We survey steep, terraced vineyards, and walking every row with a camera takes us weeks. I'd like a small four-wheeled robot that drives the rows by itself, maps them and photographs the vines. We'd build about two a year. It has to pass under a bottom wire at 700 mm, stay under 550 mm wide even with its wheels turned, and be no longer than 650 mm. It should do 1 m/s, climb 20 degree ramps, and turn into the next row, 2.5 m away, without reversing. Stones are everywhere: 40 mm ones under a wheel, 50 mm ones under the belly. Keep it below 10 kg so that one person can lift it over a wall, and leave room on top for 1 kg of further sensors. Dry days only, but with dust and full sun.

It carries our scanning laser (50 x 50 x 70 mm, two M3 holes in its foot at opposite corners of a 40 mm square), which must look level and at least 30 degrees down. It also carries a colour and an infrared camera (25 x 24 mm boards), tag reader, satellite receiver, inertial unit, air sensor, radio and computers. Power comes from two of our 7.2 V stick packs, up to 160 x 47 x 25 mm. I want half an hour per set, and a swap in the field without tools. Anyone nearby must be able to stop it, nothing may restart when the stop is released, and it should stay put on the slope. Someone with a hand transmitter must be able to take over.

Aim for 6,000 euros each, sensors included. We have a university workshop with lathes, mills, saws, a laser cutter, a sheet brake and printers. Outside firms nearby do moulding, casting, metal and plastic printing, gear cutting, heat treatment, plating, springs and circuit boards.

# The design

**What the slope and the stones ask for**

My weight budget is 7.5 kg, but a rough sum of the pieces comes nearer 8.4 kg. I therefore work the climb with 8.4 + 1 = 9.4 kg, or 92 N.

- Climb: 92 x (sin 20° + 0.05 cos 20°) = 36 N at the ground. On 75 mm wheels that is 2.7 N m in all.
- Speed: 1 m/s on a 150 mm tyre is 127 rpm.
- At the brief's full 10 kg plus payload the climb takes 42 N.

**Layouts weighed**

| Question | Chosen | Alternative | Why it loses |
|---|---|---|---|
| Turning | Steered front wheels | Skid steering | Scrub is 0.8 x 92 N x 0.168 m = 12.4 N m. That takes 35 N forward on one side and 35 N back on the other, nearly a full climb on each, and it tears the soil |
| Axles | Wishbones, differential at 95 mm | Solid axles | The 45 mm differential case would sit at hub height: 75 - 22.5 = 52.5 mm, and 49.5 under a 3 mm skid plate, too low for the stones |
| Drive | Two motors, shafts to both axles | A gearmotor in each wheel | When one axle loses grip, two wheels must make 2.7 N m, so all four would be sized for 1.35, twice their average |
| Looking down | One scanner on a tilt axis | A second scanner | It costs far more than a servo and its brackets |
| Box | Slotted bars and flat sheets | One printed housing | Every new sensor would need a new housing; in a slot a nut slides to any place |

Wheelbase is 335 mm and track 350 mm. The box is 340 x 110 x 180 mm, on a deck whose top is 225 mm up.

**From 4,200 rpm to the ground**

Two slow-wound 550-size motors (7,000 rpm free) drive one spur gear, 99:17. A gearbox gives 34:17 and the bevels 37:13, together 33:1. At 1 m/s the motors turn 4,200 rpm. Rated at 0.05 N m each, they give 2 x 0.05 x 33 x 0.85 = 2.8 N m, or 38 N against the 36 N needed. The controller's limit allows 0.11 N m each, about 83 N, for short pulls.

There is no centre differential, so torque goes to the axle that grips. Each axle has its own differential.

A slipping clutch guards the teeth. A spring presses two steel plates with 174 N on six friction pegs at 20 mm radius: 174 x 0.3 x 2 x 0.02 = 2.1 N m. The motors can bring 2 x 0.11 x 99/17 = 1.28 N m there, so only blows from the wheels slip it. If one axle takes such a blow, each wheel sees 2.1 x 2 x 37/13 / 2 = 6 N m. On a 6 mm shaft this puts 1,000 N on each shear plane of a 2 mm spring pin, which bears about 1,400 N.

**Keeping four wheels on the ground**

The wheels travel 48 mm up and 32 mm down. Each corner has two dampers with springs of about 1 N/mm, compressed from 62 to 44 mm at rest, so 18 N each. They act at 52 mm from the hinge and the wheel at 116 mm: 2 x 18 x 52/116 = 16 N a wheel, or about 6.5 kg of sprung mass. The 1 kg payload sinks the body 6 mm.

The lower wishbone carries the springs in bending, so it deepens from 7 to 12 mm at the dampers' feet. The upper one is a frame with windows for the dampers.

**Steering that survives a stone**

Two standard servos, rated 0.55 N m each, turn two bell cranks joined by a cross link. The wheels reach 31 and 25 degrees. The turn's radius is at most 335/tan 31° + 140 = 700 mm at the rear axle, and about 2 m across the outer tyre's path.

A stone against a tyre could strip a servo. Each crank therefore has a saver: a 75 N spring on a helical cam. With a friction of 0.1 to 0.2 it lets go at 0.63 to 0.77 N m, above the servo's rating and below its 0.8 N m peak.

**Tilting the scanner**

The scanner weighs 160 g and its middle lies about 55 mm from the axis: 0.09 N m, against 0.55 from a third servo. Travel is 5 degrees up and 35 down. The gearing holds it.

**Stopping, power and leads**

The packs run in series through a 30 A fuse. Either of two stop switches in series, one on the back and one on the front, drops a self-holding relay. That cuts the servos, opens the traction line and shorts the motors, which then brake. Only a separate start button pulls the relay in again. If the computer hangs, a watchdog also opens the traction line and shorts the motors, unless the hand transmitter has control.

Leads pass the deck through three grommets. The scanner's and the tilt servo's go down round its front edge, and the scanner's comes up again through a grommet. Those from the lid's front hang in drip loops before they enter the box. The front stop sits left of the frame on a 1.9 mm aluminium plate, below the scanner's window. Its terminals lie outside the box and are to be sleeved, and its lead comes out through a grommet in the left panel. The plate goes on after the scanner, which slides in from that side. The traction relays stand in drained wells under sealed sockets.

**What two a year means for the pieces**

No mould pays at eight bulkheads a year. Printing in nylon powder needs no tooling and lets one piece carry bosses, ribs and seats. Holes that locate bearings or steering pins are then bored or reamed. Bevel gears need special machines, so I buy truck spares and fit the cup, case and yokes to them. Both choices come from the 6,000 euros.

| Pieces | Material | Process |
|---|---|---|
| Chassis, bulkheads, towers, wishbones, uprights, cranks, gearbox, rims | PA12 | Nylon powder printing; critical seats machined |
| Stub axles, yokes, sliding shafts, pivot balls | 42CrMo4 | Turned, ears milled |
| Gearbox gears | 16MnCr5 | Turned, hobbed, case-hardened |
| Motor pinions; spur gear | C45; acetal | Turned, hobbed |
| Hinge and damper pins | Hardened shaft steel | Cut and grooved |
| Damper bodies; caps, feet and spacers | 6061-T6; acetal | Turned |
| Frame bars | 6063-T6 slotted section | Sawn |
| Brackets, corner plates, stop plate, cheek | 5052-H32 | Laser-cut, the cheek bent |
| Deck and side panels; lid and rear cover | Acrylic; ASA | Laser-cut |
| Motors, servos, bearings, bevel gears, tyres, electronics | - | Bought |

Aluminium brackets and posts carry the box. The brittle acrylic deck is only squeezed between frame and brackets; the one thing it bears by itself is the light rack of computers.

**Assembly and access**

1. Build each axle as a module: differential, bulkheads, hubs, dampers, tower.
2. Screw the gearbox to the chassis, then join both axles with their centre shafts.
3. Add steering, braces, skid plates, controller and packs.
4. Wire the box on the bench, drop its four posts into the towers, fit four cross screws, connect the leads between truck and box, then fit the wheels.

With the box off, the gear cover slides off forward after three screws. Each pack lies under a bar with two knurled screws and has a keyed plug.

**Check against the brief**

| Target | Verdict |
|---|---|
| Height 700 mm | Met: 628 |
| Width 550 mm, wheels turned | Met: 434 straight, about 480 at full lock |
| Length 650 mm | Met: about 532, and 556 with the scanner tilted down |
| Below 10 kg | Met on estimate, 7.5 to 8.4 kg; to be weighed |
| 1 m/s | Met on calculation: even climbing, at 13.2 V, the motors reach (13.2 - 2.8 x 1.25) / 0.02 = 485 rad/s, or 4,600 rpm |
| 20 degree climb | Not shown for a long climb: the 5% in hand at 9.4 kg rests on guessed rolling resistance and efficiency; at 11 kg only for short pulls. The motors' heat is to be tested, with a smaller pinion if it's too much |
| Next row, 2.5 m | Met: about 2 m |
| 50 mm under the belly | Met at rest, with little in hand: 65 under the belly's screw heads and about 54 under the lower wishbones, or 59 and 53 with payload; less while the springs are pressed in on rough ground. Missed on a 20 degree ramp with payload: 3.7 N more a wheel sinks the belly the 9 mm to 50, and the lower wheels take more than that with the centre of mass above 110 mm, where the box puts it. The dampers need stiffer springs. The uprights hang at 46, but inside the wheels |
| 40 mm stone under a wheel | Met on level ground: 42 mm of up-travel left with payload; less at the lower wheels on a ramp, where the extra sink exceeds the 2 mm in hand and the stiffer springs must make up for it |
| 1 kg on top | Load met at rest: 10 N on the shorter strip gives 10 x 95/4 / (37 x 2²/6) = 10 MPa, and ASA bears about 40; jolts in hot sun are to be tested. Room is tight: the lid has two free strips, 46 and 37 mm long and 110 wide, and the satellite antenna's lead crosses the longer one, so a larger sensor needs a bracket of its own |
| Scanner level to 30 degrees down | Met: 35 |
| Half an hour per set | Not shown, as even packs rated for 5 Ah leave nothing in hand: half an hour of steady climbing takes 10 A x 0.5 h = 5 Ah. The brief gives the packs' size but not their charge, so I assume 5 Ah and their labels must be checked; 4.2 Ah would last 25 minutes. At such a current packs tend to give less than their rating, so a test must show what these give; if it's too little, I must ask for packs of higher charge. On the level, at an assumed 6 A, 50 minutes; mixed ground is to be tested |
| Tool-free swap | Met |
| Stop without restart; hand override | Both planned in the circuit, but the power board is still bare in the model: its relay, watchdog and cut-off must be laid out, then tested. A stop by anyone nearby is met by two buttons in series: someone in the robot's path can't safely reach the one on the back, so the second is on the front, beside the frame, as cameras and scanner fill the middle |
| Stays put on the slope | Missed: shorted motors hold it to about 8 degrees. On 20 I expect a creep of 92 N x (sin 20° - sin 8°) / 120 N per m/s = 0.16 m/s, so it must be parked across the fall. Whoever presses stop on a ramp can't choose that, so before release it needs a brake that holds without power, tried on 20 degrees with the payload. Its room in the drive, weight and current are still to be checked |
| Dry days, dust and sun | Met for dry weather; dust in the open box is to be tested, and so is its heat in full sun, with a fan if the computers get too hot |
| 6,000 euros | Not costed, so prices must be in before release; served by printing, bought bevels, sawn bars and a single scanner |
| Drives, maps and photographs by itself | Not shown: sensors and computers are aboard, but the software isn't in the model and must be tried in the rows |

The model doesn't have the brake that holds without power or the stiffer damper springs yet.

Three more weak spots stay open. The box is open at the front, so rain stops work. The savers' cams must be kept greased, or their release torque drifts; it must be measured with dust in them. The clutch's margin shrinks to 1.33 against 1.28 N m with worn pegs and a friction of 0.2. That is 4% on a guessed friction, so the torque at which it slips is to be measured, and a stiffer clutch spring fitted if that is under 1.28.

design.py (build123d, millimetres) builds the pieces and their assembly, and ends with product, the parts list, where each made piece names the folder of its shop programs. Its other words: bodies: what moves as one, the first standing still; joins: how the copies of a body hold; joints: a tree, each at 0 in the pose drawn; stops: copies that meet at the end of a range; loops: pins that close a linkage; couples: gears, screws, belts and cables; rolls: how it runs on the floor; springs: their two ends; cables: drawn only; order: each copy with the way it comes from, and how far; show: about six seconds of the product at work; along: threaded on before the wire is fixed; carries: the load of its use; yearly: how many are made in a year; spec: the ratings, loads, sizes and flows of such a product; drives: what moves each axis; tools: tool points with their payload. Part 1 of 5:

FILE: design.py
"""Vineyard monitoring robot: an electronics box on a 1:10 four-wheel-drive truck.

+x is the robot's left, -y is forward, and the origin lies on the floor in the middle of the wheelbase.
"""

from math import acos, atan2, cos, degrees, hypot, pi, radians, sin, sqrt, tan
from types import SimpleNamespace

from build123d import *


# ---- Stance
WHEELBASE, TRACK = 335, 350
TYRE_D, TYRE_W = 150, 84
HUB_Z = TYRE_D / 2
CRANK_TURN = 17
LOCK, LOCK_STOP = 31, 32  # bell crank travel each way from straight ahead, and its stop; the wheels turn 31 and 25 degrees
BUMP, DROOP = 48, 32  # wheel travel from ride height

# ---- Shop sizes
RUN = 0.25  # play of a printed running fit
GAP = 0.3  # side play between printed pieces
PILOT, SMALL_PILOT = 2.3, 1.7  # for 2.9 and 2.2 tapping screws
CLEAR_2, CLEAR_3, CLEAR_4 = 2.4, 3.4, 4.5
WALL = 3
PIN_D, CLIP_GROOVE, CLIP_T, GROOVE_W = 3, 2.3, 0.6, 0.65  # DIN 6799 2.3 clips on 3 mm pins
KEY_D = 2  # cross pins
DOWEL_PRESS, REAMED_PLAY = 0.02, 0.03
SHAFT_D, LAY_D = 6, 5  # drive shafts and the gearbox's upper shafts
BEARING_W, HUB_BEARING_W, BEARING_PRESS = 4, 5, 0.05
HUB_BEARING, OUTPUT_BEARING, LAY_BEARING, DIFF_BEARING = (SHAFT_D, 15), (SHAFT_D, 12), (LAY_D, 11), (10, 15)  # 696, MR126, MR115, 6700
DOWEL_D, DOWEL_L, DOWEL_DEPTH = 3, 10, 6  # they locate the halves of the gear housings
LEAD_IN = 0.4

# ---- Wheels
LUGS, LUG_H, LUG_W, LUG_SWEEP = 18, 5, 4.5, 24
RIM_D, RIM_W, RIM_BORE, BEAD_D, BEAD_W = 86, 78, 76, 81, 6
SIDEWALL_RIB = 55
SPOKES, HEX_AF = 5, 14  # 14 mm wheel hexagon
KING_X = 140  # king pin, which passes through the outer cross joint
TYRE_X = TRACK / 2 - KING_X  # this and the next are measured outward from the king pin
HUB_BEARING_X, HEX_X, HEX_KEY_X, HEX_END_X, NUT_X, STUB_END_X = (15.5, 29.5), 34.5, 39, 43, 48, 57

# ---- Suspension
DIFF_Z, PIVOT_X, BALL_SPAN = 95, 24, 36
ARM_L = hypot(KING_X - PIVOT_X, DIFF_Z - HUB_Z)
ARM_SAG = degrees(atan2(DIFF_Z - HUB_Z, KING_X - PIVOT_X))
ARM_T, ARM_BOSS_D, ARM_BOSS_Y = 7, 9, (14, 26)
ARM_BELLY, ARM_BELLY_X = 5, (14, 54, 77)  # the lower wishbone deepens toward the dampers' feet
BALL_D, BALL_SEAT, BALL_NECK, BALL_STUD, BALL_FLAT, BALL_SOCKET = 12.6, 12.7, 12, 8, 5.5, 2.5
UPRIGHT_X, UPRIGHT_R, NOSE_R = (-5, 11), 10.5, 10
RETAINER_D, RETAINER_X, RETAINER_SOCKET, RETAINER_TAP_X, RETAINER_CORE_X = 14, (3.5, 11.5), 5, 2.6, 1  # the ball cap is threaded M14 x 1
SWING, SWING_SHIFT = 0.6, 0.08  # how fast the openings for ball studs and fork widen, and lean toward the steering arm: enough for full lock with full droop
STEER_ARM, STEER_ARM_T = (0, 28), 5
DAMPER_Y, DAMPER_TOP, DAMPER_FOOT = 17.5, (50, 170), (56, 4)
EYE_W, EYE_R, DAMPER_PIN_Y = 5, 4, 25
CAP_D, CAP_TOP, CAP_END, CAP_DEPTH, BODY_D, BODY_BORE = 18, 6, 17, 9, 14, 10  # from the top eye downward
BODY_TOP, COLLAR_D, COLLAR_END, BORE_END, BODY_END = 11, 20, 29, 53, 60
SEAL_GROOVE, SEAL_W, GLAND_D, GLAND_L, GLAND_PRESS = 6.5, 2, 8, 3.5, 0.04  # for a 4 x 1.5 O-ring behind a pressed gland
SEAL_AT = BODY_END - GLAND_L - SEAL_W / 2
SPACER_D, SPACER_L, SPIGOT_D = 23, 15, 16.8
ROD_D, PISTON_T, ORIFICE_D, ORIFICE_R, ROD_THREAD, ROD_RELIEF = 4, 4.5, 1.2, 3.2, 7.5, 1.3  # in silicone oil of 450 cSt, four fifths full
CAP_SEAL = 12.8, 3.5  # a rubber disc, which the cap squeezes to 3 on the body
FOOT_SEAT, FOOT_TOP, SEAT_D, BUFFER_T = 15, 18, 21, 2.5  # from the lower eye upward
SPRING = dict(wire=1.4, outer=20, active_coils=6, free_length=62)

# ---- Axle module, measured from the axle; +y points to the middle of the truck
POST_Y, POST_X, WEB_X = (26.3, 33.3), 28.5, (14.5, 18.5)
SKID_Z, CHASSIS_Z = 71, 122  # bottom and top of the bulkheads
BULK_SCREW = (18.5, sum(POST_Y) / 2)
TOWER_SCREW, TOWER_FOOT_T, TOWER_T = (18.5, 9.5), 4, 8
BODY_POST, BODY_POST_D, SOCKET_Z, POST_SCREW_Z = (38, 7), 7.938, (168, 184), 178
CASE_SCREW, CASE_DOWEL = (21, 11), (15, 18)
BUMPER_Y, BUMPER_Z, BUMPER_HALF, BUMPER_BAR, BUMPER_PITCH = 92, 134, 82, 7, 12
BUMPER_SCREW_X, BUMPER_SCREW_Z = 23, (87, 103)

# ---- Drive
RING_TEETH, BEVEL_TEETH, BEVEL_MODULE, BEVEL_FACE = 37, 13, 1, 5
SIDE_TEETH, PLANET_TEETH, PLANET_MODULE, PLANET_FACE = 16, 10, 0.8, 2.6
CUP_D, CUP_ROOM, CUP_END, CUP_FLAT, CUP_SCREW_R, GASKET_T, PLANET_PIN_D = 26, 5.9, 9.5, 7.7, 10.6, 0.3, 2.5
CUP_SEAT, CUP_PILOT_PLAY, THRUST_D = 7.1, 0.03, 15  # the cup's rim is centred in a recess of the ring gear
CUP_POCKET_R, CUP_FACE, CUP_TAP = 8.4, 0.8 * GASKET_T - CUP_SEAT, 7.5  # the gasket is squeezed by a fifth
OUTPUT_CORD, OUTPUT_GROOVE = 1.5, (8.4, 2)  # 6 x 1.5 O-rings, and their recess
DIFF_BEARING_X, PINION_BEARING_Y, CASE_R, CASE_ROOM_R, CASE_BOSS_D = 12, (20.5, 31.5), 22.5, 19.8, 20
YOKE_D, YOKE_THROAT, YOKE_KEY, YOKE_L, EAR_R = 14, 7.5, 11.2, 15.5, 3.3
EAR_ROUND, EAR_BEVEL, THROAT_BEVEL, FORK_END = 3, 0.8, 2.2, 11
CROSS, CROSS_PIN_D, CROSS_PIN_L = 6.35, 3.5, 13.4
INNER_JOINT_X, PINION_JOINT_Y = 33.5, PINION_BEARING_Y[1] + HUB_BEARING_W + YOKE_L
SLEEVE_D, SLEEVE_L, SLEEVE_FLOOR, SLIDER_L, SHORT_SLIDER_L = 10.5, 52, 17, 79, 53
SLIDE_PIN_D, SLIDE_PIN_BACK, SLIDE_SLOT = 2.5, 4, (22, 36)
SPUR_MODULE, SPUR_TEETH, PINION_TEETH, SPUR_W, BACKLASH = 0.6, 99, 17, 6, 0.08  # 33 to 1 from motor to wheel
GEAR_MODULE, INPUT_TEETH, IDLER_TEETH, OUTPUT_TEETH = 1, 17, 20, 34
GEAR_W, GEAR_L, GEAR_KEY, HUB_FILLET = 8, 14, 11, 1
GEARBOX_Y, GEARBOX_HALF = -12, 13
GEARBOX_DOWEL = (21, 34.5)
IDLER_UP = GEAR_MODULE * (OUTPUT_TEETH + IDLER_TEETH) / 2  # heights above the output shaft
INPUT_UP = IDLER_UP + GEAR_MODULE * (IDLER_TEETH + INPUT_TEETH) / 2
MOTOR_X = 21
MOTOR_UP = INPUT_UP + sqrt((SPUR_MODULE * (SPUR_TEETH + PINION_TEETH) / 2) ** 2 - MOTOR_X**2)
MOTOR_LEAN = degrees(atan2(MOTOR_UP - INPUT_UP, MOTOR_X))
MOTOR_D, MOTOR_L, MOTOR_SHAFT, MOTOR_HOLES, MOTOR_BOSS = 36, 60, 3.175, 25, 13  # 550 size
MESH_SETTING = 1.2
PLATE_T, PLATE_SCREWS, GEARBOX_SCREW, GEARBOX_FOOT = 3.04, ((15, INPUT_UP), (15.5, 24)), (17.5, -15.5), (35.5, 7)
COVER_SCREWS, COVER_DEPTH, COVER_NOSE, COVER_HOLE = ((-38.5, 50), (38.5, 50), (0, 96)), 19.5, 38.5, 13
SPUR_ROOM, COVER_WALL, COVER_FOOT = 31.5, 2, 33  # below the cover's foot a trough in the chassis closes the spur gear's room
GEARBOX_SLIDE = 7  # the gearbox is lowered this far behind its place, so that its output shaft passes the trough
CLUTCH_AT, CLUTCH_D, CLUTCH_T, CLUTCH_AF, CLUTCH_SPRING_L = 18, 48, 1.52, 4, 12.5  # forward from the gearbox's joint
PADS, PAD_D, PAD_R, PAD_PROUD, PAD_PRESS = 6, 7, 20, 1, 0.05  # friction pegs that stand out of both faces of the spur gear
CLUTCH_WASHER = 15, 5.3, 1.2  # ISO 7093
SPUR_AT = CLUTCH_AT + CLUTCH_T + PAD_PROUD
CLUTCH_SPRING_AT = SPUR_AT + SPUR_W + PAD_PROUD + CLUTCH_T
# 174 N: with a friction of 0.3 the clutch slips at 2.1 N m, and with 0.2 and 0.1 of wear on each face at 1.33. The motors give 1.28 at most, so they stall first.
CLUTCH_SPRING = dict(wire=2, outer=14, active_coils=2.5, free_length=17.1)
INPUT_ENDS, INPUT_THREAD, IDLER_END, ENCODER_AT, ENCODER_SCREW_X = (-12, 50.5), 11, 11, 16.5, 8
PINION_W, PINION_L, PINION_HUB, PINION_SCREW = 7, 12, 8.5, 9.5
OUTPUT_JOINT = GEAR_L / 2 + BEARING_W + 2.5 + YOKE_L

# ---- Steering
LINK_BALL, ROD_BALL_H, ROD_END_L, TIE_THREAD = (27, 46), 10, 20, 12
OUTER_BALL_Z = HUB_Z - (STEER_ARM_T + ROD_BALL_H) / 2
INNER_BALL_Z = OUTER_BALL_Z + DIFF_Z - HUB_Z
TIE_SPAN = hypot(KING_X + STEER_ARM[0] - LINK_BALL[0], LINK_BALL[1] - STEER_ARM[1], DIFF_Z - HUB_Z)
TIE_ROD_L = 94
CRANK_X, CRANK_ARM, HORN_ARM, LINK_T = 17, 25, 20, 3
CRANK_Y = LINK_BALL[1] + CRANK_ARM
CROSS_LINK_Z = INNER_BALL_Z - ROD_BALL_H / 2 - LINK_T
CRANK_Z = CROSS_LINK_Z - GAP - LINK_T
CRANK_POST_D, CRANK_POST_L = 5, CHASSIS_Z - CRANK_Z + GAP
CRANK_TUBE, CRANK_HUB_R, CRANK_LAND = 9, 5.5, 10
CRANK_RIB, CRANK_RIB_L = 2, 17  # above and below the crank's arm; the ribs end short of the cross link and its clip
# The saver's heights count from the crank's underside. Its cam rises 0.12 a degree for 72 degrees each way, further than the stops let it turn.
SAVER_D, SAVER_BORE, CAM_Z, CAM_RISE, CAM_TURN, SAVER_FLOOR, SAVER_SPRING_L, SAVER_COLLAR_T, SAVER_ARM_T = 21, 17.6, 5.5, 0.12, 72, 16.5, 22, 3.5, 5
SAVER_GUIDE_D, SAVER_LIFT = 12.6, CAM_RISE * (LOCK + LOCK_STOP)
# 75 N on flanks of 42 degrees, tumbled smooth and greased. With a friction of 0.1 to 0.2 the saver lets go at 0.63 to 0.77 N m,
# between the servo's rated 0.55 and its peak of 0.8, and seats again with 0.42 to 0.34, above the 0.33 that a standing tyre asks.
SAVER_SPRING = dict(wire=1.8, outer=17, active_coils=4.5, free_length=33.1)
SHORT_BALL_H, SHORT_END_L, SERVO_LINK_L, SERVO_LINK_THREAD, HORN_TOP = 6, 14, 21, 8.5, 9
LINK_GRIP = 2 * (LINK_T + GAP)
SERVO_X, SERVO_SEAT_Z = 52, 127
SERVO_W, SERVO_SPAN, SERVO_H, SERVO_FLANGE, SERVO_HOLES, SPLINE_D, SPLINE_L = 20, (-10, 30), 36, (9.5, 12), (10, 48), 6, 6  # standard servo
SERVO_BOSS = 8
HORN_Z = SERVO_SEAT_Z - SERVO_FLANGE[0] - HORN_TOP  # underside of the horns and of the savers' arms

# ---- Chassis
CHASSIS_TOP = CHASSIS_Z + WALL
BAY_X, BAY_Y, BAY_FLOOR, BAY_TOP = (43, 91), (-45, 115), 112, 128  # bays for packs up to 160 x 47 x 25
PACK, BAR_X, BAR_SCREW_Y = (47, 135, 25), sum(BAY_X) / 2, (BAY_Y[0] - 4, BAY_Y[1] + 4)
PACK_FRONT = (sum(BAY_Y) - PACK[1]) / 2
BAR_W, BAR_RIB, PACK_PAD, PAD_GAP, PAD_PITCH = 14, (4, 10), (14, 50, 10), 7, 70  # the foam pads press on packs from 23 to 25 high
BRACE_X, BRACE_W, BRACE_PILLAR_Y, BRACE_END_Y, BELLY_SCREW_Y = 27, 8, 58, 83.5, 40
TOE_SCREW_X = 12
ESC, ESC_Y, ESC_SCREW_X = (50, 42, 24), 98, 29
RELAY, RELAY_BLADE, RELAY_AT, RECEIVER_Y = (15.5, 23, 25), 11, (10.5, 61), -116  # ISO 7588 micro relays
RELAY_SOCKET, RELAY_SKIRT, RELAY_EAR, RELAY_DRAIN = (19.5, 27, 26), 8, (13.5, 9.5), 3  # a sealed socket over each
RELAY_WELL = RELAY[2] - RELAY_SKIRT
RELAY_TABS = {"common": (0, -8), "make": (0, -1), "break": (0, 7), "coil": (5, 7), "coil return": (-5, 7)}
SYSTEM_FUSE, SYSTEM_FUSE_AT = (11, 26, 20), (-33.5, 78)
SPLICE, SPLICE_AT = (10, 20), (-48, 64, 184)  # the system's lead branches off here
FUSE_HOLDER, FUSE_Y, FUSE_SCREW_X = (30, 11, 16), 126, 20
PACK_PLUG, SIGNAL_PLUG = (104, 104, 84), (-103, -60, 122)  # they hang on their leads

# ---- Deck and box; heights in the box count from the deck
DECK_Z, DECK_T, DECK_HALF, DECK_Y, DECK_CORNER = 225, 5, 92, (-186, 168), (30, 12, 20)
BOX_L, BOX_W, BOX_H, BOX_Y = 340, 110, 180, -7.5
BEAM, SLOT_W, SLOT_LIP, NUT_SLOT, NUT_ROOM, SLOT_DEPTH, BEAM_BORE = 15, 3.2, 1.2, 5.7, 3.8, 4.8, 2.5  # slots for ISO 4032 M3 nuts
BEAM_X, BEAM_Y, BEAM_THREAD = (BOX_W - BEAM) / 2, (BOX_L - BEAM) / 2, 8
CORNER_T, CORNER_HOLES = 1.9, ((0, 0), (BEAM, 0), (2 * BEAM, 0), (0, BEAM), (0, 2 * BEAM))
CORNER_WINDOW = (8, 7, 1), (25, 7, 1), (20.5, 12.5, 1)  # one of two, with a spare hole between them
PANEL_T, PANEL_GRIP, COVER_T = 3, 3.5, 2
WINDOW_D, WINDOW_AT, VENT_D, VENT_PITCH, VENT_Z = 94, (-97, 117), 6, 70, 24
DECK_SCREW_Y, LID_SCREW_Y, REAR_SCREW_Z = (125, 140), (-125, 33, 145), (30, 150)
GROMMETS, GROMMET_HOLE = ((-22, 118), (22, 118), (-22, -138)), 18
STOP_Z, STOP_HOLE, MAIN_SWITCH_Z, MAIN_SWITCH_HOLE = 145, 16, 118, (19.2, 12.9)
START_AT, START_HOLE, START_DEPTH = (-26, MAIN_SWITCH_Z - BOX_H / 2), 12, 20  # on the rear cover
STOP_PLATE_Z, STOP_PLATE_SCREWS, FRONT_STOP_AT = 70, [(0, -10), (0, 10)], (28, -15)  # the front stop stands beside the left upright, below the scanner's window
STOP_LEAD_AT, STOP_LEAD_HOLE = (-85, 80), 10  # where its lead passes the far panel

# ---- Boards
RACK_HALF, RACK_Y, RACK_SCREWS = 38, (-122, 102), (32, (-90, 44))
RACK_WALL_X, RACK_WALL_Y, RACK_TOP, BOSS_H, TALL_BOSS = (-4, 0), (-150, -48), 162, 5, 16
PI, PI_HOLES, PI_AT = (56, 85), (49, 58), (-78, 114)  # Raspberry Pi B+
COMPUTER, COMPUTER_HOLES, COMPUTER_AT = (85, 110), (66, 92), (0, 44)
BOARD, BOARD_HOLES, BOARD_Z, BOARD_T = (76, 84), (67, 75), 62, 1.6
BOARD_PLUGS = {"pack": (-24, -34), "coil": (-13, -34), "signals": (0, -34), "override": (11, -34), "computer": (22, -34), "start button": (32, 19), "front stop": (32, 4),
               "main switch": (-22, 34), "logic converter": (-9.5, 34), "stop switch": (4.5, 34), "servo converter": (21, 34)}
NETWORK, NETWORK_AT, NETWORK_PORTS = (64, 44, 18), (10, 130), (-19, 0, 19)
USB_HUB, USB_HUB_AT, USB_PORTS = (52, 30, 12), (85, 135), (-18, -6, 6, 18)
CONVERTER, CONVERTER_HOLES, CONVERTER_AT = (22, 46), 39, (-125, 108)
GNSS, GNSS_HOLES, GNSS_AT = (40, 40), 32, (-92, 36)

# ---- On the lid
READER, READER_Y, READER_SCREWS, READER_ROOF = (56, 140, 30), 91, (46, 116), 6
MAST_D, MAST_L, MAST_THREAD, MAST_SUNK = 6.35, 109, 21, 13
SLEEVE_FOOT, MAST_SLEEVE_D, MAST_SLEEVE_L, MAST_CONE = 295, 36, 70, 30
MAST_LEAD_X, MAST_LEAD_HOLE = 10, 7  # passes the radio's 5 x 2.8 plug
MAST_LEAD_SEAL = 7.8, 3  # the hole squeezes its wall by a sixth
PATCH, PATCH_Y = (38, 38, 8), -35
IMU_STAND, IMU_Y, IMU_SCREWS = (44, 58, 22), -129, (30, 24)
LID_HOLE, LID_HOLE_D = (0, 50), 13  # the lid's only cable hole lies under the reader housing
PATCH_LEAD_X, PATCH_LEAD_D, DRIP_Z = 3, 2, 366  # the other leads pass over the lid's front edge and hang in a drip loop behind the camera plate

# ---- Sensors at the front
CAMERA_PLATE, CAMERA_PLATE_Z, CAMERA_SCREW_Z, CAMERA_STANDOFF = (106, 66), 124, (99, 149), 9
CAMERA_X, CAMERA_Z, HOLDER_T, HOLDER_SCREW_X = 21, 129, 6, 4
CAMERA, CAMERA_HOLES, CAMERA_EDGE = (25, 23.9), (21, 12.5), 2  # Raspberry Pi Camera: the rows of holes lie 2 and 14.5 from the edge opposite the socket, the lens on the second
CAMERA_BACK, CAMERA_PILOT = 3.2, 1.45  # room for the ribbon's socket on the board's back, and the pilot for 1.8 screws
AIR_SENSOR, AIR_AT = (14, 12, 21), (-24, 87)
SCANNER, SCANNER_BASE, SCANNER_HEAD, SCANNER_H, SCANNER_Y, SCANNER_HOLES = 50, 37, 40, 70, -213, 40  # 50 mm scanning laser
SCANNER_HOOD = 3
TILT_Y, TILT_Z, TILT_RANGE = -226, 13, (-5, 35)
CRADLE_HALF, CRADLE_TOP = 38, 22
DISC_D, DISC_TOP, DISC_T, DISC_SCREW_Y = 20, 8, 3, 7  # round servo horn
TILT_SERVO_X = -CRADLE_HALF - DISC_TOP
CHEEK_T, CHEEK_SCREW_Z = 1.9, (25, 40)


# ======================================================================== Features
ADD, CUT, KEEP = Mode.ADD, Mode.SUBTRACT, Mode.INTERSECT
X, Y, Z = Vector(1, 0, 0), Vector(0, 1, 0), Vector(0, 0, 1)
SIDES = (1, -1)


def both(half):
    return -half, half


def four(a, b):
    return [(i * a, j * b) for i in SIDES for j in SIDES]


def polar(r, angle):
    return r * cos(radians(angle)), r * sin(radians(angle))


def aim(at, z, x=None):
    """The place whose z axis points along z."""
    return Location(Plane(origin=at, z_dir=z, x_dir=x))


def block(x, y, z, mode=ADD, r=0):
    """A block between three pairs of coordinates, its upright edges rounded by r."""
    with BuildSketch(Plane.XY.offset(min(z)), mode=Mode.PRIVATE) as plan, Locations((sum(x) / 2, sum(y) / 2)):
        size = abs(x[1] - x[0]), abs(y[1] - y[0])
        RectangleRounded(*size, r) if r else Rectangle(*size)
    extrude(plan.sketch, abs(z[1] - z[0]), dir=Z, mode=mode)


def aims(at, way):
    return [aim(point, way) for point in (at if isinstance(at, list) else [at])]


def boss(d, at, way, length, mode=ADD):
    """A round boss on one point, or on each of a list of points."""
    with Locations(*aims(at, way)):
        Cylinder(d / 2, length, align=(Align.CENTER, Align.CENTER, Align.MIN), mode=mode)


def bore(d, at, way, length):
    boss(d, at, way, length, CUT)


def cross_hole(d, at, way, length=200):
    with Locations(*aims(at, way)):
        Cylinder(d / 2, length, mode=CUT)


def lead_in(d, at, way, size=LEAD_IN):
    """Chamfers the mouth of a hole that runs from there along way."""
    with Locations(*aims(at, way)):
        Cone(d / 2 + size, d / 2 - size, 2 * size, align=(Align.CENTER, Align.CENTER, Align.MIN), mode=CUT)


def outline(*corners):
    """A sketch through corners (u, v) or (u, v, radius)."""
    with BuildSketch(mode=Mode.PRIVATE) as sketch:
        Polygon(*[c[:2] for c in corners], align=None)
        for u, v, r in (c for c in corners if len(c) == 3):
            fillet(sketch.vertices().sort_by_distance((u, v, 0))[0], r)
    return sketch.sketch


def mirrored(*corners):
    """The corners of one half, followed by their mirror images across the v axis."""
    return [*corners, *[(-c[0], *c[1:]) for c in reversed(corners) if c[0]]]


def across(*corners):
    """The corners of one half, followed by their mirror images across the u axis."""
    return [*corners, *[(c[0], -c[1], *c[2:]) for c in reversed(corners) if c[1]]]


def belt(*wheels):
    """A sketch wrapped anticlockwise round circles (u, v, radius)."""
    pairs = list(zip(wheels, wheels[1:] + wheels[:1]))
    normals = [degrees(atan2(b[1] - a[1], b[0] - a[0]) - acos((a[2] - b[2]) / hypot(b[0] - a[0], b[1] - a[1]))) for a, b in pairs]
    on = lambda wheel, angle: Vector(wheel[:2]) + Vector(polar(wheel[2], angle))
    with BuildSketch(mode=Mode.PRIVATE) as sketch:
        with BuildLine():
            for (a, b), before, after in zip(pairs, normals[-1:] + normals, normals):
                ThreePointArc(on(a, before), on(a, before + (after - before) % 360 / 2), on(a, after))
                Line(on(a, after), on(b, after))
        make_face()
    return sketch.sketch


def hexagon(across_flats):
    return outline(*[polar(across_flats / sqrt(3), 60 * k) for k in range(6)])


def slab(sketch, way, span, mode=ADD):
    """A sketch extruded between two coordinates. Its (u, v) are (y, z) along X, (x, z) along Y and (x, y) along Z."""
    plane = Plane.YZ if way is X else Plane.XZ if way is Y else Plane.XY
    extrude(Pos(way * min(span)) * (plane * sketch), abs(span[1] - span[0]), dir=way, mode=mode)


def spun(section, way=Z, mode=ADD):
    """A half section of corners (radius, height) or (radius, height, fillet) revolved about an axis through the origin."""
    plane = Plane((0, 0, 0), x_dir=Y if way is X else X, z_dir=(Y if way is X else X).cross(way))
    revolve(plane * outline(*section), Axis((0, 0, 0), way), mode=mode)


def rod(profile):
    """Revolves the outer profile of a turned piece, closed on its axis."""
    spun([(0, profile[0][1]), *profile, (0, profile[-1][1])])


def plain(d, start, end, edge=0.3):
    """The profile of a plain round with both edges broken."""
    return [(d / 2 - edge, start), (d / 2, start + edge), (d / 2, end - edge), (d / 2 - edge, end)]


def relief(d, shoulder, width, depth):
    """The groove in which a thread runs out, from its shoulder on."""
    return [(d / 2 - depth, shoulder), (d / 2 - depth, shoulder + width), (d / 2, shoulder + width)]


def involute(module, teeth, angle, backlash, radius):
    """Half the angle, in degrees, that a tooth covers at a radius."""
    pitch, roll = module * teeth / 2, lambda a: tan(a) - a
    at = acos(min(1, pitch * cos(radians(angle)) / radius))
    return degrees((pi * module / 2 - backlash) / (2 * pitch) + roll(radians(angle)) - roll(at))


def spur_teeth(module, teeth, span):
    """Involute teeth of 20 degrees, one of them on +x."""
    pitch = module * teeth / 2
    root, tip = pitch - 1.25 * module, pitch + module
    flank = [max(root + 0.4 * module, pitch * cos(radians(20))), pitch, tip]
    half = [involute(module, teeth, 20, BACKLASH, r) for r in flank]
    foot = half[0] + degrees(0.15 * module / root)
    pitch_angle = 360 / teeth
    with BuildLine(mode=Mode.PRIVATE) as tooth:
        for side in SIDES:
            Line(polar(root, side * foot), polar(flank[0], side * half[0]))
            ThreePointArc(*[polar(r, side * a) for r, a in zip(flank, half)])
        RadiusArc(polar(tip, half[2]), polar(tip, -half[2]), tip)
        RadiusArc(polar(root, pitch_angle - foot), polar(root, foot), root)
    slab(Face(Wire([Rot(0, 0, k * pitch_angle) * edge for k in range(teeth) for edge in tooth.edges()])), Z, span)


def back_cone(module, teeth, mate, up):
    """(radius, height) of the point on a bevel wheel's heel that lies up above its pitch cone."""
    cone = atan2(teeth, mate)
    return module * teeth / 2 + up * cos(cone), module * mate / 2 - up * sin(cone)


def bevel_blank(module, teeth, mate, face, back):
    """The blank of a bevel wheel about z, its apex at the origin."""
    tip, root = (back_cone(module, teeth, mate, up) for up in (0.9 * module, -1.15 * module - 0.3))
    toe = 1 - 2 * face / (module * hypot(teeth, mate))
    rod([(root[0] * toe, root[1] * toe), (tip[0] * toe, tip[1] * toe), tip, root, (root[0], back)])


def bevel_teeth(module, teeth, mate, face):
    """Cuts straight teeth of 25 degrees into the blank, one of them on +x."""
    cone, reach, root = atan2(teeth, mate), module * hypot(teeth, mate) / 2, -1.15 * module
    virtual = teeth / cos(cone)

    def flank(up, side):
        half_gap = 180 / teeth - involute(module, virtual, 25, 0.14, module * virtual / 2 + up) / cos(cone)
        radius, height = back_cone(module, teeth, mate, up)
        return Vector(*polar(radius, 180 / teeth + side * half_gap), height)

    normal = Vector(*polar(sin(cone), 180 / teeth), cos(cone))
    sections = []
    for distance in (reach - face - 1, reach + 0.5):
        left, right = ([p * distance / p.dot(normal) for p in (flank(up, side) for up in (root, 0, 1.4 * module))] for side in SIDES)
        with BuildLine(mode=Mode.PRIVATE) as space:
            Line(left[0], right[0])
            ThreePointArc(*right)
            Line(right[2], left[2])
            ThreePointArc(*left[::-1])
        sections.append(Face(space.wire()))
    gap = loft(sections, ruled=True, mode=Mode.PRIVATE)
    with PolarLocations(0, teeth):
        add(gap, mode=CUT)


# ======================================================================== Wheels
CROWN = TYRE_D / 2 - LUG_H


def lug(side):
    """One arm of a chevron, standing on +x and running out over the shoulder."""
    half, top = TYRE_W / 2, TYRE_D / 2 - 0.02
    stations = [(-2.5, LUG_SWEEP, CROWN - 1, top), (11, 0.63 * LUG_SWEEP, CROWN - 1, top), (23, 0.34 * LUG_SWEEP, CROWN - 1, top), (half - 8, 0.1 * LUG_SWEEP, CROWN - 2, top),
                (half - 3, 0, CROWN - 6, top - 2), (half - 0.3, -0.5, CROWN - 10, CROWN - 3)]
    with BuildPart() as arm:
        for z, ahead, root, tip in stations:
            with BuildSketch(Plane.XY.offset(side * z).rotated((0, 0, degrees(ahead / top)))):
                Polygon((root, -LUG_W / 2 - 1), (tip, 0.6 - LUG_W / 2), (tip, LUG_W / 2 - 0.6), (root, LUG_W / 2 + 1), align=None)
        loft(ruled=True)
    return arm.part


def make_tyre():
    """Hollow chevron tyre about z; the lugs of one half stand between those of the other."""
    half, seat = TYRE_W / 2, RIM_W / 2 - 1.5
    carcass = [(BEAD_D / 2, seat), (RIM_D / 2, seat), (RIM_D / 2, RIM_W / 2), (RIM_D / 2 + 5, half, 6), (CROWN, half, 11)]
    with BuildPart() as tyre:
        spun(across(*carcass))
        spun(tyre_room(0), mode=CUT)
        for side in SIDES:
            with Locations((0, 0, side * (half - 0.6))):
                Torus(SIDEWALL_RIB, 1)
            with PolarLocations(0, LUGS, start_angle=side * 90 / LUGS):
                add(lug(side))
    return tyre.part


def tyre_room(play):
    crown, half, bead = CROWN - 2.5 - play, TYRE_W / 2 - 3 - play, RIM_W / 2 - 1.5 - BEAD_W - play
    side = [(BEAD_D / 2 - 1 + 11 * play, bead), (RIM_D / 2 + 3 + play, bead), (RIM_D / 2 + 7 + play, half), (crown - 9, half), (crown, half - 9)]
    return across(*side)


def make_tyre_foam():
    with BuildPart() as foam:
        spun(tyre_room(0.1))
    return foam.part


def make_rim():
    """Five-spoke rim about z, with z counted outward from the middle of the tyre."""
    half, inside, hub_face, hex_floor = RIM_W / 2, RIM_BORE / 2, NUT_X - TYRE_X, HEX_END_X - TYRE_X
    with BuildPart() as spoke:
        slab(outline((4, -9.5), (15, -7), (inside - 2, -3.8), (inside - 2, 3.8), (15, 7), (4, 9.5)), Z, (0, half))
        slab(outline((4, hub_face - 8), (inside - 3, hub_face - 4), (inside - 3, hub_face + 3), (20, hub_face + 4.5, 40), (4, hub_face + 2)), Y, both(12), KEEP)
    with BuildPart() as rim:
        flange = [(BEAD_D / 2, half - 1.5), (RIM_D / 2, half - 1.5), (RIM_D / 2, half), (inside + 2, half)]
        dish = [(inside, half - 2), (inside, hub_face + 7), (inside - 4, hub_face + 5), (inside - 4, hub_face - 5), (inside, hub_face - 9)]
        spun([*flange, *dish, (inside, 2 - half), *[(r, -z) for r, z in reversed(flange)]])
        with PolarLocations(0, SPOKES):
            add(spoke.part)
        rod([(10.5, hex_floor - 6), (10.5, hub_face - 1), (8, hub_face)])
        bore(13, (0, 0, hub_face), Z, 10)
        slab(hexagon(HEX_AF + RUN), Z, (hex_floor - 6, hex_floor), CUT)
        loft([Pos(0, 0, hex_floor - 6 + z) * hexagon(HEX_AF + RUN + 2 * (0.8 - z)) for z in (0, 0.8)], mode=CUT)
        lead_in(SHAFT_D + RUN, (0, 0, hex_floor), Z)
        cross_hole(SHAFT_D + RUN, (0, 0, 0), Z)
    return rim.part


STUB_THREAD_AT = NUT_X - 1.5
STUB_PROFILE = [*plain(SHAFT_D, YOKE_THROAT, STUB_THREAD_AT), (2.5, STUB_THREAD_AT), *plain(5, 0, STUB_END_X, 0.6)[2:]]


def make_stub_axle():
    with BuildPart() as axle:
        rod(STUB_PROFILE)
        for z in (YOKE_KEY, HEX_KEY_X):
            cross_hole(KEY_D, (0, 0, z), Y)
    return axle.part


HEX_PROFILE = [(4, HEX_X), (4, HEX_X + 0.5), (8.2, HEX_X + 0.5), (8.2, HEX_END_X - 1), (7.2, HEX_END_X)]
HEX_BORE = SHAFT_D + 0.03


def make_wheel_hex():
    with BuildPart() as drive:
        rod(HEX_PROFILE)
        slab(hexagon(HEX_AF), Z, (HEX_X, HEX_END_X), KEEP)
        cross_hole(HEX_BORE, (0, 0, 0), Z)
        cross_hole(KEY_D, (0, 0, HEX_KEY_X), Y)
    return drive.part


# ======================================================================== Suspension
def wishbone_ends():
    """Hinge bosses on the y axis, and the boss for the pivot ball's insert."""
    for side in SIDES:
        boss(ARM_BOSS_D, (0, side * ARM_BOSS_Y[0], 0), Y * side, ARM_BOSS_Y[1] - ARM_BOSS_Y[0])
    boss(10, (ARM_L - BALL_NECK, 0, 0), -X, 16)
    bore(5, (ARM_L - BALL_NECK, 0, 0), -X, BALL_STUD + 2)
    lead_in(5, (ARM_L - BALL_NECK, 0, 0), -X)
    cross_hole(PIN_D + RUN, (0, 0, 0), Y)
    for side in SIDES:
        for y, way in zip(ARM_BOSS_Y, SIDES):
            lead_in(PIN_D + RUN, (0, side * y, 0), Y * side * way, 0.6)


def make_lower_wishbone():
    (inner, outer), (eye_x, eye_z), tip = ARM_BOSS_Y, DAMPER_FOOT, ARM_L - BALL_NECK - 1
    (under, top), belly, (root, *deep) = both(ARM_T / 2), -ARM_T / 2 - ARM_BELLY, ARM_BELLY_X
    with BuildPart() as arm:
        slab(outline(*across((14, 0), (14, inner - 5, 4), (6, inner), (0, inner), (0, outer), (12, outer), (22, DAMPER_PIN_Y), (eye_x + 12, DAMPER_PIN_Y, 20), (tip - 10, 7, 20), (tip, 4))), Z, (belly, top))
        slab(outline((0, top), (0, under), (root, under), *[(x, belly, 40) for x in deep], (tip, under), (tip, top)), Y, both(outer), KEEP)
        for side in SIDES:
            boss(ARM_BOSS_D, (eye_x, side * 9, eye_z), Y * side, DAMPER_PIN_Y - 9)
            block((eye_x - 16, eye_x + 7), (side * (DAMPER_Y - EYE_W / 2 - GAP), side * (DAMPER_Y + EYE_W / 2 + GAP)), both(20), CUT, 1.5)
            slab(outline((17, side * 20, 2), (37, side * 20, 2), (27, side * 6, 2)), Z, both(20), CUT)
        slab(outline((31, 0, 2), (49, -11, 2), (49, 11, 2)), Z, both(20), CUT)
        slab(outline((eye_x + 11, -17, 3), (tip - 11, 0, 3), (eye_x + 11, 17, 3)), Z, both(20), CUT)
        cross_hole(PIN_D + RUN, (eye_x, 0, eye_z), Y)
        for side in SIDES:
            for y, way in ((DAMPER_PIN_Y, -1), (DAMPER_Y - EYE_W / 2 - GAP, -1), (9, 1)):
                lead_in(PIN_D + RUN, (eye_x, side * y, eye_z), Y * side * way)
        wishbone_ends()
    return arm.part


def make_upper_wishbone():
    """A frame with two long windows for the dampers."""
    (inner, outer), tip, window, rail = ARM_BOSS_Y, ARM_L - BALL_NECK - 1, 13, 4
    wide = DAMPER_Y + window + rail
    with BuildPart() as arm:
        slab(outline(*across((14, 0), (14, inner - 5, 4), (6, inner), (0, inner), (0, outer), (12, outer, 8), (26, wide, 16), (74, wide, 18), (84, 10, 14), (tip, 4))), Z, both(ARM_T / 2))
        for side in SIDES:
            slab(belt((35, side * (DAMPER_Y - 1), window - 1), (59, side * DAMPER_Y, window)), Z, both(ARM_T), CUT)
        wishbone_ends()
    return arm.part


def flare(z, *stations):
    """Cuts an opening along x at a height, through rounded squares (x, half the width, corner radius)."""
    loft([Pos(x, SWING_SHIFT * max(0, -x), z) * (Plane.YZ * plate(2 * half, 2 * half, r)) for x, half, r in stations], ruled=True, mode=CUT)


def make_upright():
    """About the king pin, with the axle along +x. Turned upside down it serves the other side."""
    (back, front), (arm_x, arm_y), seat = UPRIGHT_X, STEER_ARM, (HUB_BEARING[1] - BEARING_PRESS) / 2
    (first, second), balls, stud = HUB_BEARING_X, both(BALL_SPAN / 2), 2.2
    with BuildPart() as upright:
        slab(belt((10, 0, 4.5), (0, balls[1], UPRIGHT_R), (-10, 0, 4.5), (0, balls[0], UPRIGHT_R)), X, UPRIGHT_X)
        boss(2 * NOSE_R, (0, 0, 0), X, HEX_X)
        slab(belt((3, 13, 6), (arm_x, arm_y, 4)), Z, both(STEER_ARM_T / 2))
        spun([(0, 0), (7.9, 0), (7.9, first - 1), (seat, first - 0.6), (seat, first + HUB_BEARING_W), (seat - 0.8, first + HUB_BEARING_W),
              (seat - 0.8, second), (seat, second), (seat, HEX_X - LEAD_IN), (seat + LEAD_IN, HEX_X), (0, HEX_X)], X, CUT)
        flare(0, (back - 1, 9 + SWING * (1 - back), 6.3), (0, 9, 6.3), (4, 7.6, 7.2))
        for z in balls:
            with Locations(aim((0, 0, z), -X)):
                Sphere(BALL_SEAT / 2, mode=CUT)
            bore(BALL_SEAT, (0, 0, z), X, front)
            bore(RETAINER_D - 1, (RETAINER_CORE_X, 0, z), X, front)  # printed at the core size of M14 x 1, then tapped
            flare(z, *[(-depth, stud + SWING * depth, stud) for depth in (2, 1 - back)])  # leaves a lip of 1 to 1.6 behind the ball
        cross_hole(3.2, (arm_x, arm_y, 0), Z)
    return upright.part


RETAINER_PROFILE = plain(RETAINER_D, *RETAINER_X, 0.7)
RETAINER_APEX = round((BALL_D / 2 + 0.02) * sqrt(2), 2)  # of its 90 degree seat


def make_ball_cap():
    """Screwed in until the ball has no play; the key that sets camber passes through it. The origin is the ball's centre."""
    low, high = RETAINER_X
    with BuildPart() as cap:
        rod(RETAINER_PROFILE)
        spun([(0, low), (RETAINER_APEX - low, low), (0, RETAINER_APEX)], mode=CUT)
        slab(hexagon(RETAINER_SOCKET), Z, RETAINER_X, CUT)
    return cap.part


BALL_SOCKET_DEPTH, BALL_WAIST = 3.5, (-10, -6)


def make_pivot_ball():  # M4 stud along -z
    with BuildPart() as ball:
        Sphere(BALL_D / 2)
        block(both(BALL_D), both(BALL_D), (BALL_FLAT, BALL_D), CUT)
        block(both(BALL_D), both(BALL_D), (-BALL_D, BALL_WAIST[1]), CUT)
        rod([*plain(4, -BALL_NECK - BALL_STUD, 0, 0.5)[:2], *reversed(relief(4, BALL_WAIST[1], BALL_WAIST[0] - BALL_WAIST[1], 0.4))])
        slab(hexagon(BALL_SOCKET), Z, (BALL_FLAT - BALL_SOCKET_DEPTH + 1, BALL_FLAT), CUT)
        bore(BALL_SOCKET, (0, 0, BALL_FLAT), -Z, BALL_SOCKET_DEPTH + 1)
    return ball.part


def clip_groove(z, way=1):
    return [(PIN_D / 2, z), (CLIP_GROOVE / 2, z), (CLIP_GROOVE / 2, z + way * GROOVE_W), (PIN_D / 2, z + way * GROOVE_W)]


def pin_profile(grip):
    """A pin with a clip groove beyond each end of its grip."""
    end = [*clip_groove(grip), *plain(PIN_D, 0, grip + 2)[2:]]
    return [*[(r, -z) for r, z in reversed(end)], *end]


HINGE_GRIP, DAMPER_GRIP = POST_Y[1] + 0.2, DAMPER_PIN_Y + 0.2


def make_hinge_pin():
    with BuildPart() as pin:
        rod(pin_profile(HINGE_GRIP))
    return pin.part


def make_damper_pin():
    with BuildPart() as pin:
        rod(pin_profile(DAMPER_GRIP))
    return pin.part


# ---- Damper: z runs up its axis from the top eye, or for rod, piston and foot from the lower eye
def damper_foot_at(lift):
    """Where the lower eye lies, as (x, z), with the wheel lifted from ride height."""
    swing = wishbone_angle(lift) - ARM_SAG + degrees(atan2(DAMPER_FOOT[1], DAMPER_FOOT[0]))
    x, z = polar(hypot(*DAMPER_FOOT), swing)
    return PIVOT_X + x, DIFF_Z - BALL_SPAN / 2 + z


def wishbone_angle(lift):
    return 90 - degrees(acos((lift + HUB_Z - DIFF_Z) / ARM_L)) + ARM_SAG


def damper_length(lift):
    x, z = damper_foot_at(lift)
    return hypot(x - DAMPER_TOP[0], z - DAMPER_TOP[1])


DAMPER_L = damper_length(0)
PISTON_AT = round(damper_length(-DROOP) - BORE_END, 1)  # the piston stops the droop
SPRING_L = DAMPER_L - COLLAR_END - SPACER_L - FOOT_SEAT
EYE_BORE = PIN_D + 0.1
CAP_PROFILE = [(CAP_D / 2 - 0.4, -CAP_END), (CAP_D / 2, 0.4 - CAP_END), (CAP_D / 2, -CAP_TOP - 1.5), (CAP_D / 2 - 1.5, -CAP_TOP), (EYE_R, -CAP_TOP), (EYE_R, EYE_R - 2), (EYE_R - 2, EYE_R)]
FOOT_PROFILE = [(EYE_R - 2, -EYE_R), (EYE_R, 2 - EYE_R), (EYE_R, FOOT_SEAT - 4), (SEAT_D / 2, FOOT_SEAT - 1.5), (SEAT_D / 2, FOOT_SEAT), (SPIGOT_D / 2, FOOT_SEAT), *plain(SPIGOT_D, 0, FOOT_TOP, 0.5)[2:]]
FOOT_FLATS = FOOT_SEAT - 4
BODY_PROFILE = [*plain(BODY_D, -BODY_END, 0, 1)[:2], (BODY_D / 2, -COLLAR_END), (COLLAR_D / 2, -COLLAR_END), (COLLAR_D / 2, -CAP_END - 0.6), (COLLAR_D / 2 - 0.6, -CAP_END), *relief(BODY_D, -CAP_END, 1.5, 0.7), *plain(BODY_D, 0, -BODY_TOP, 0.7)[2:]]
SPACER_PROFILE = [*plain(SPIGOT_D, -COLLAR_END - SPACER_L - 2, 0)[:2], (SPIGOT_D / 2, -COLLAR_END - SPACER_L), *plain(SPACER_D, -COLLAR_END - SPACER_L, -COLLAR_END, 0.5)]
ROD_PROFILE = [*plain(3, FOOT_TOP - ROD_THREAD, 0, 0.4)[:2], *reversed(relief(3, FOOT_TOP, -ROD_RELIEF, 0.35)), *plain(ROD_D, FOOT_TOP, PISTON_AT, 0.2), *relief(3, PISTON_AT, ROD_RELIEF, 0.35), *plain(3, 0, PISTON_AT + PISTON_T, 0.4)[2:]]
PISTON_PROFILE = plain(BODY_BORE - 0.1, PISTON_AT, PISTON_AT + PISTON_T)
ROD_GUIDE, SPACER_BORE, FOOT_TAP = ROD_D + 0.1, BODY_D + 0.2, ROD_THREAD + 3


def eye_flats(span):
    for side in SIDES:
        block(both(EYE_R + 1), (side * EYE_W / 2, side * (EYE_R + 1)), span, CUT)
    cross_hole(EYE_BORE, (0, 0, 0), Y)


def make_damper_cap():
    with BuildPart() as cap:
        rod(CAP_PROFILE)
        bore(BODY_D, (0, 0, -CAP_END), Z, CAP_DEPTH)  # M14 x 1
        eye_flats((-CAP_TOP, EYE_R))
    return cap.part


def make_damper_body():
    with BuildPart() as body:
        rod(BODY_PROFILE)
        bore(BODY_BORE, (0, 0, -BORE_END), Z, BORE_END)
        cross_hole(ROD_GUIDE, (0, 0, 0), Z)
        bore(SEAL_GROOVE, (0, 0, -BODY_END), Z, GLAND_L + SEAL_W)
        bore(GLAND_D, (0, 0, -BODY_END), Z, GLAND_L)
    return body.part


GLAND_PROFILE = plain(GLAND_D + GLAND_PRESS, -BODY_END, GLAND_L - BODY_END)


def make_rod_gland():  # guides the rod and shuts the seal in
    with BuildPart() as gland:
        rod(GLAND_PROFILE)
        cross_hole(ROD_GUIDE, (0, 0, 0), Z)
    return gland.part


def make_preload_spacer():
    with BuildPart() as spacer:
        rod(SPACER_PROFILE)
        cross_hole(SPACER_BORE, (0, 0, 0), Z)
    return spacer.part


def make_damper_rod():
    with BuildPart() as stem:
        rod(ROD_PROFILE)
    return stem.part


def make_damper_piston():
    with BuildPart() as piston:
        rod(PISTON_PROFILE)
        cross_hole(3, (0, 0, 0), Z)
        for side in SIDES:
            cross_hole(ORIFICE_D, (side * ORIFICE_R, 0, 0), Z)
    return piston.part


def make_damper_foot():  # eye and spring seat
    with BuildPart() as foot:
        rod(FOOT_PROFILE)
        bore(3, (0, 0, FOOT_TOP), -Z, FOOT_TAP)
        eye_flats((-EYE_R, FOOT_FLATS))
    return foot.part


def ring(outer, inner, length):
    with BuildPart() as tube:
        boss(outer, (0, 0, 0), Z, length)
        cross_hole(inner, (0, 0, 0), Z, 4 * length)
    return tube.part


def disc(d, height):
    with BuildPart() as blank:
        boss(d, (0, 0, 0), Z, height)
    return blank.part


def coil(spring, length):
    return ring(spring["outer"], spring["outer"] - 2 * spring["wire"], length)


def make_damper_spring():
    return coil(SPRING, SPRING_L)


def make_cap_seal():
    return disc(*CAP_SEAL)


def make_bump_collar():
    return ring(11, ROD_D, BUFFER_T)


# ======================================================================== Axle module, about the differential's centre
BOTTOM, TOP = SKID_Z - DIFF_Z, CHASSIS_Z - DIFF_Z
CASE_SCREWS = [(0, y, z) for y, z in four(*CASE_SCREW)]


def make_bulkhead():
    """One side wall of an axle module, with the posts that carry the hinge pins."""
    with BuildPart() as wall:
        block(WEB_X, both(POST_Y[1]), (BOTTOM, TOP))
        block((WEB_X[0], WEB_X[1] + 4), both(ARM_BOSS_Y[0] - 1), (TOP - 13, TOP), r=1.5)
        for side in SIDES:
            slab(outline((WEB_X[0], BOTTOM), (POST_X, BOTTOM, 4), (POST_X, TOP, 4), (WEB_X[0], TOP)), Y, (side * POST_Y[0], side * POST_Y[1]))
            bore(PILOT, (TOWER_SCREW[0], side * TOWER_SCREW[1], TOP), -Z, 10)
            bore(PILOT, (BULK_SCREW[0], side * BULK_SCREW[1], TOP), -Z, 11)
            bore(PILOT, (BULK_SCREW[0], side * BULK_SCREW[1], BOTTOM), Z, 11)
        cross_hole(PIN_D + 0.2, [(PIVOT_X, 0, z) for z in both(BALL_SPAN / 2)], Y)
        for side in SIDES:
            for y, way in zip(POST_Y, SIDES):
                lead_in(PIN_D + 0.2, [(PIVOT_X, side * y, z) for z in both(BALL_SPAN / 2)], Y * side * way)
        cross_hole(PILOT, [(BUMPER_SCREW_X, 0, z - DIFF_Z) for z in BUMPER_SCREW_Z], Y)
        cross_hole(CLEAR_3, CASE_SCREWS, X)
        cross_hole(CASE_BOSS_D + RUN, (0, 0, 0), X)
        lead_in(CASE_BOSS_D + RUN, (WEB_X[0], 0, 0), X)
    return wall.part


def make_shock_tower():
    """Stands on the bulkheads at z = 0 and carries the dampers' pins and the deck's posts."""
    eye_x, eye_z = DAMPER_TOP[0], DAMPER_TOP[1] - CHASSIS_Z
    low, high = (z - CHASSIS_Z for z in SOCKET_Z)
    with BuildPart() as tower:
        block(both(23), both(14), (0, TOWER_FOOT_T), r=3)
        slab(outline(*mirrored((0, 0), (22, 0), (24, 18, 20), (eye_x + 3, eye_z - 4), (eye_x + 2, eye_z + 3), (BODY_POST[0], high - 4), (0, high - 4))), Y, both(TOWER_T / 2))
        slab(outline((-15, 10, 3), (15, 10, 3), (0, 30, 3)), Y, both(TOWER_T), CUT)
        for side in SIDES:
            slab(outline((side * 4, eye_z + 1, 3), (side * 19, 18, 3), (side * 33, eye_z - 7, 3), (side * 27, eye_z + 1, 3)), Y, both(TOWER_T), CUT)
            boss(2 * EYE_R, (side * eye_x, EYE_W / 2 + GAP - DAMPER_Y, eye_z), Y, 2 * (DAMPER_Y - EYE_W / 2 - GAP))
            boss(BODY_POST_D + 6, (side * BODY_POST[0], BODY_POST[1], low - 2), Z, high - low + 2)
            boss(8, (side * BODY_POST[0], -TOWER_T / 2, POST_SCREW_Z - CHASSIS_Z), Y, TOWER_T)
            bore(BODY_POST_D + RUN, (side * BODY_POST[0], BODY_POST[1], low), Z, high)
            cross_hole(CLEAR_3, (side * BODY_POST[0], 0, POST_SCREW_Z - CHASSIS_Z), Y)
            cross_hole(PIN_D + 0.2, (side * eye_x, 0, eye_z), Y)
            lead_in(BODY_POST_D + RUN, (side * BODY_POST[0], BODY_POST[1], high), -Z, 0.8)
            lead_in(PIN_D + 0.2, [(x, side * (EYE_W / 2 + GAP - DAMPER_Y), eye_z) for x in both(eye_x)], Y * side)
        bore(CLEAR_3, four(*TOWER_SCREW), Z, TOWER_FOOT_T)
    return tower.part


TOP_GRIP = DAMPER_Y + EYE_W / 2 + 0.2


def make_tower_pin():
    with BuildPart() as pin:
        rod(pin_profile(TOP_GRIP))
    return pin.part


BRACKET_Z = DECK_Z - DECK_T - PLATE_T
BODY_POST_L = BRACKET_Z - SOCKET_Z[0]
BODY_POST_PROFILE, POST_TAP = plain(BODY_POST_D, 0, BODY_POST_L), 12

def make_deck_post():
    with BuildPart() as post:
        rod(BODY_POST_PROFILE)
        bore(4, (0, 0, BODY_POST_L), -Z, POST_TAP)
        cross_hole(3, (0, 0, POST_SCREW_Z - SOCKET_Z[0]), Y)
    return post.part


SKID_TAIL = WHEELBASE / 2 - BRACE_END_Y


def make_skid_plate():
    """Under an axle module, its top at z = 0; the nose rises outward and the tail carries the bell cranks."""
    nose = -POST_Y[1] - 1
    flank = lambda y: CRANK_HUB_R + (4 - CRANK_HUB_R) * y / CRANK_ARM  # of a bell crank's arm
    with BuildPart() as skid:
        slab(outline((SKID_TAIL + 8, 0), (nose, 0, 5), (nose - 16, 13), (nose - 18, 10.7), (nose - 1, -WALL, 8), (SKID_TAIL + 8, -WALL)), X, both(40))
        for side in SIDES:  # steering stops
            stop = outline(*[(side * x, -y) for x, y in ((flank(4), 4), (flank(14), 14), (11, 14), (11, 4))])
            slab(Pos(side * CRANK_X, CRANK_Y) * Rot(0, 0, side * LOCK_STOP) * stop, Z, (0, CRANK_Z + LINK_T - GAP - SKID_Z))
        slab(outline(*mirrored((0, nose - 20), (15, nose - 20), (22.5, nose, 10), (22.5, 38, 10), (BRACE_X + 5, 55, 10), (BRACE_X + 5, SKID_TAIL + 8, 3), (0, SKID_TAIL + 8))), Z, both(20), KEEP)
        for side in SIDES:
            boss(9, (side * CRANK_X, CRANK_Y, 0), Z, CRANK_Z - GAP - SKID_Z)
        cross_hole(CLEAR_3, [*four(*BULK_SCREW), *[(side * x, y) for side in SIDES for x, y in ((CRANK_X, CRANK_Y), (BRACE_X, SKID_TAIL), (TOE_SCREW_X, LINK_BALL[1]))]], Z)
    return skid.part


def make_bumper_mount():
    """Screwed to the ends of the rear bulkheads at y = 0; two sprung struts reach up to the bumper."""
    reach, rise = POST_Y[1] - BUMPER_Y + BUMPER_BAR / 2, BUMPER_Z - DIFF_Z
    with BuildPart() as mount:
        slab(outline(*[(x, z, 4) for x, z in ((-28, -14), (28, -14), (28, 14), (-28, 14))]), Y, (-WALL, 0))
        for side in SIDES:
            span = side * 11, side * 18
            slab(outline((-1, -12), (-1, 14), (-24, rise + 4, 14), (reach, rise + 4), (reach, rise - 8, 6), (-12, -12, 10)), X, span)
            slab(outline((-7, -6, 3), (-7, 13, 3), (-27, rise - 2, 8), (reach + 11, rise - 2, 3)), X, span, CUT)
            bore(PILOT, (side * 14.5, reach, rise), Y, 10)
            for z in BUMPER_SCREW_Z:
                bore(CLEAR_3, (side * BUMPER_SCREW_X, 0, z - DIFF_Z), -Y, WALL)
    return mount.part


def make_bumper():
    """Twin bars along x, swept toward the truck (+y) at their ends."""
    knee, sweep_back = 48, 10
    with BuildPart() as bumper:
        for z in both(BUMPER_PITCH / 2):
            with BuildLine(Plane.XY.offset(z), mode=Mode.PRIVATE) as path:
                FilletPolyline((-BUMPER_HALF, sweep_back), (-knee, 0), (knee, 0), (BUMPER_HALF, sweep_back), radius=60)
            bar = path.wire()
            with BuildSketch(Plane(bar @ 0, z_dir=bar % 0)) as section:
                Circle(BUMPER_BAR / 2)
            sweep(section.sketch, bar)
        for side in SIDES:
            block((side * 9.5, side * 19.5), (-2, BUMPER_BAR / 2 + 0.5), (1 - BUMPER_PITCH / 2, BUMPER_PITCH / 2 - 1))
            for x, y in ((40, 0), (68, sweep_back * (68 - knee) / (BUMPER_HALF - knee))):
                boss(5, (side * x, y, -BUMPER_PITCH / 2), Z, BUMPER_PITCH)
            cross_hole(CLEAR_3, (side * 14.5, 0, 0), Y)
            bore(6, (side * 14.5, -2, 0), -Y, 5)
    return bumper.part


# ======================================================================== Differential
OUTPUT_END, PINION_END = INNER_JOINT_X - YOKE_THROAT, PINION_JOINT_Y - YOKE_THROAT
CUP_SCREWS = [polar(CUP_SCREW_R, 45 + 90 * k) for k in range(4)]
CASE_DOWELS = [(0, CASE_DOWEL[0], z) for z in both(CASE_DOWEL[1])]


def dowel_holes(at, way):
    bore(DOWEL_D, at, way, DOWEL_DEPTH)
    lead_in(DOWEL_D, at, way, 0.3)


def make_diff_case():
    """Half a differential's case; turned over, it is the other half."""
    seat, pinion_seat, (first, second) = DIFF_BEARING[1] / 2, HUB_BEARING[1] / 2, PINION_BEARING_Y
    outside = DIFF_BEARING_X + BEARING_W
    with BuildPart() as case:
        spun([(0, 0), (CASE_R, 0), (CASE_R, WEB_X[0], 2), (CASE_BOSS_D / 2, WEB_X[0]), *plain(CASE_BOSS_D, 0, outside + 1.5, 0.5)[2:], (0, outside + 1.5)], X)
        boss(HUB_BEARING[1] + 2 * WALL, (0, 0, 0), Y, second + HUB_BEARING_W)
        boss(7.4, CASE_SCREWS + CASE_DOWELS, X, WEB_X[0])
        dowel_holes(CASE_DOWELS, X)
        cross_hole(CLEAR_3, CASE_SCREWS, X)
        block((-20, 0), both(50), both(50), CUT)
        spun([(0, 0), (CASE_ROOM_R, 0), (CASE_ROOM_R, DIFF_BEARING_X, 1), (seat + 0.4, DIFF_BEARING_X), (seat, DIFF_BEARING_X + 0.4), (seat, outside), (seat - 0.8, outside), (seat - 0.8, 20), (0, 20)], X, CUT)
        spun([(0, 0), (7.9, 0), (7.9, first - 0.5), (pinion_seat, first - 0.5), (pinion_seat, first + HUB_BEARING_W), (pinion_seat - 0.8, first + HUB_BEARING_W), (pinion_seat - 0.8, second), (pinion_seat, second), (pinion_seat, 40), (0, 40)], Y, CUT)
    return case.part


CARRIER_HUB = [(5.8, CUP_END), (5.8, DIFF_BEARING_X), (DIFF_BEARING[0] / 2, DIFF_BEARING_X), *plain(DIFF_BEARING[0], 0, DIFF_BEARING_X + BEARING_W)[2:]]
CUP_PROFILE = [*plain(CUP_D, CUP_FACE, 0, 0.2)[:2], *plain(CUP_D, 0, CUP_END, 1)[2:], *CARRIER_HUB]
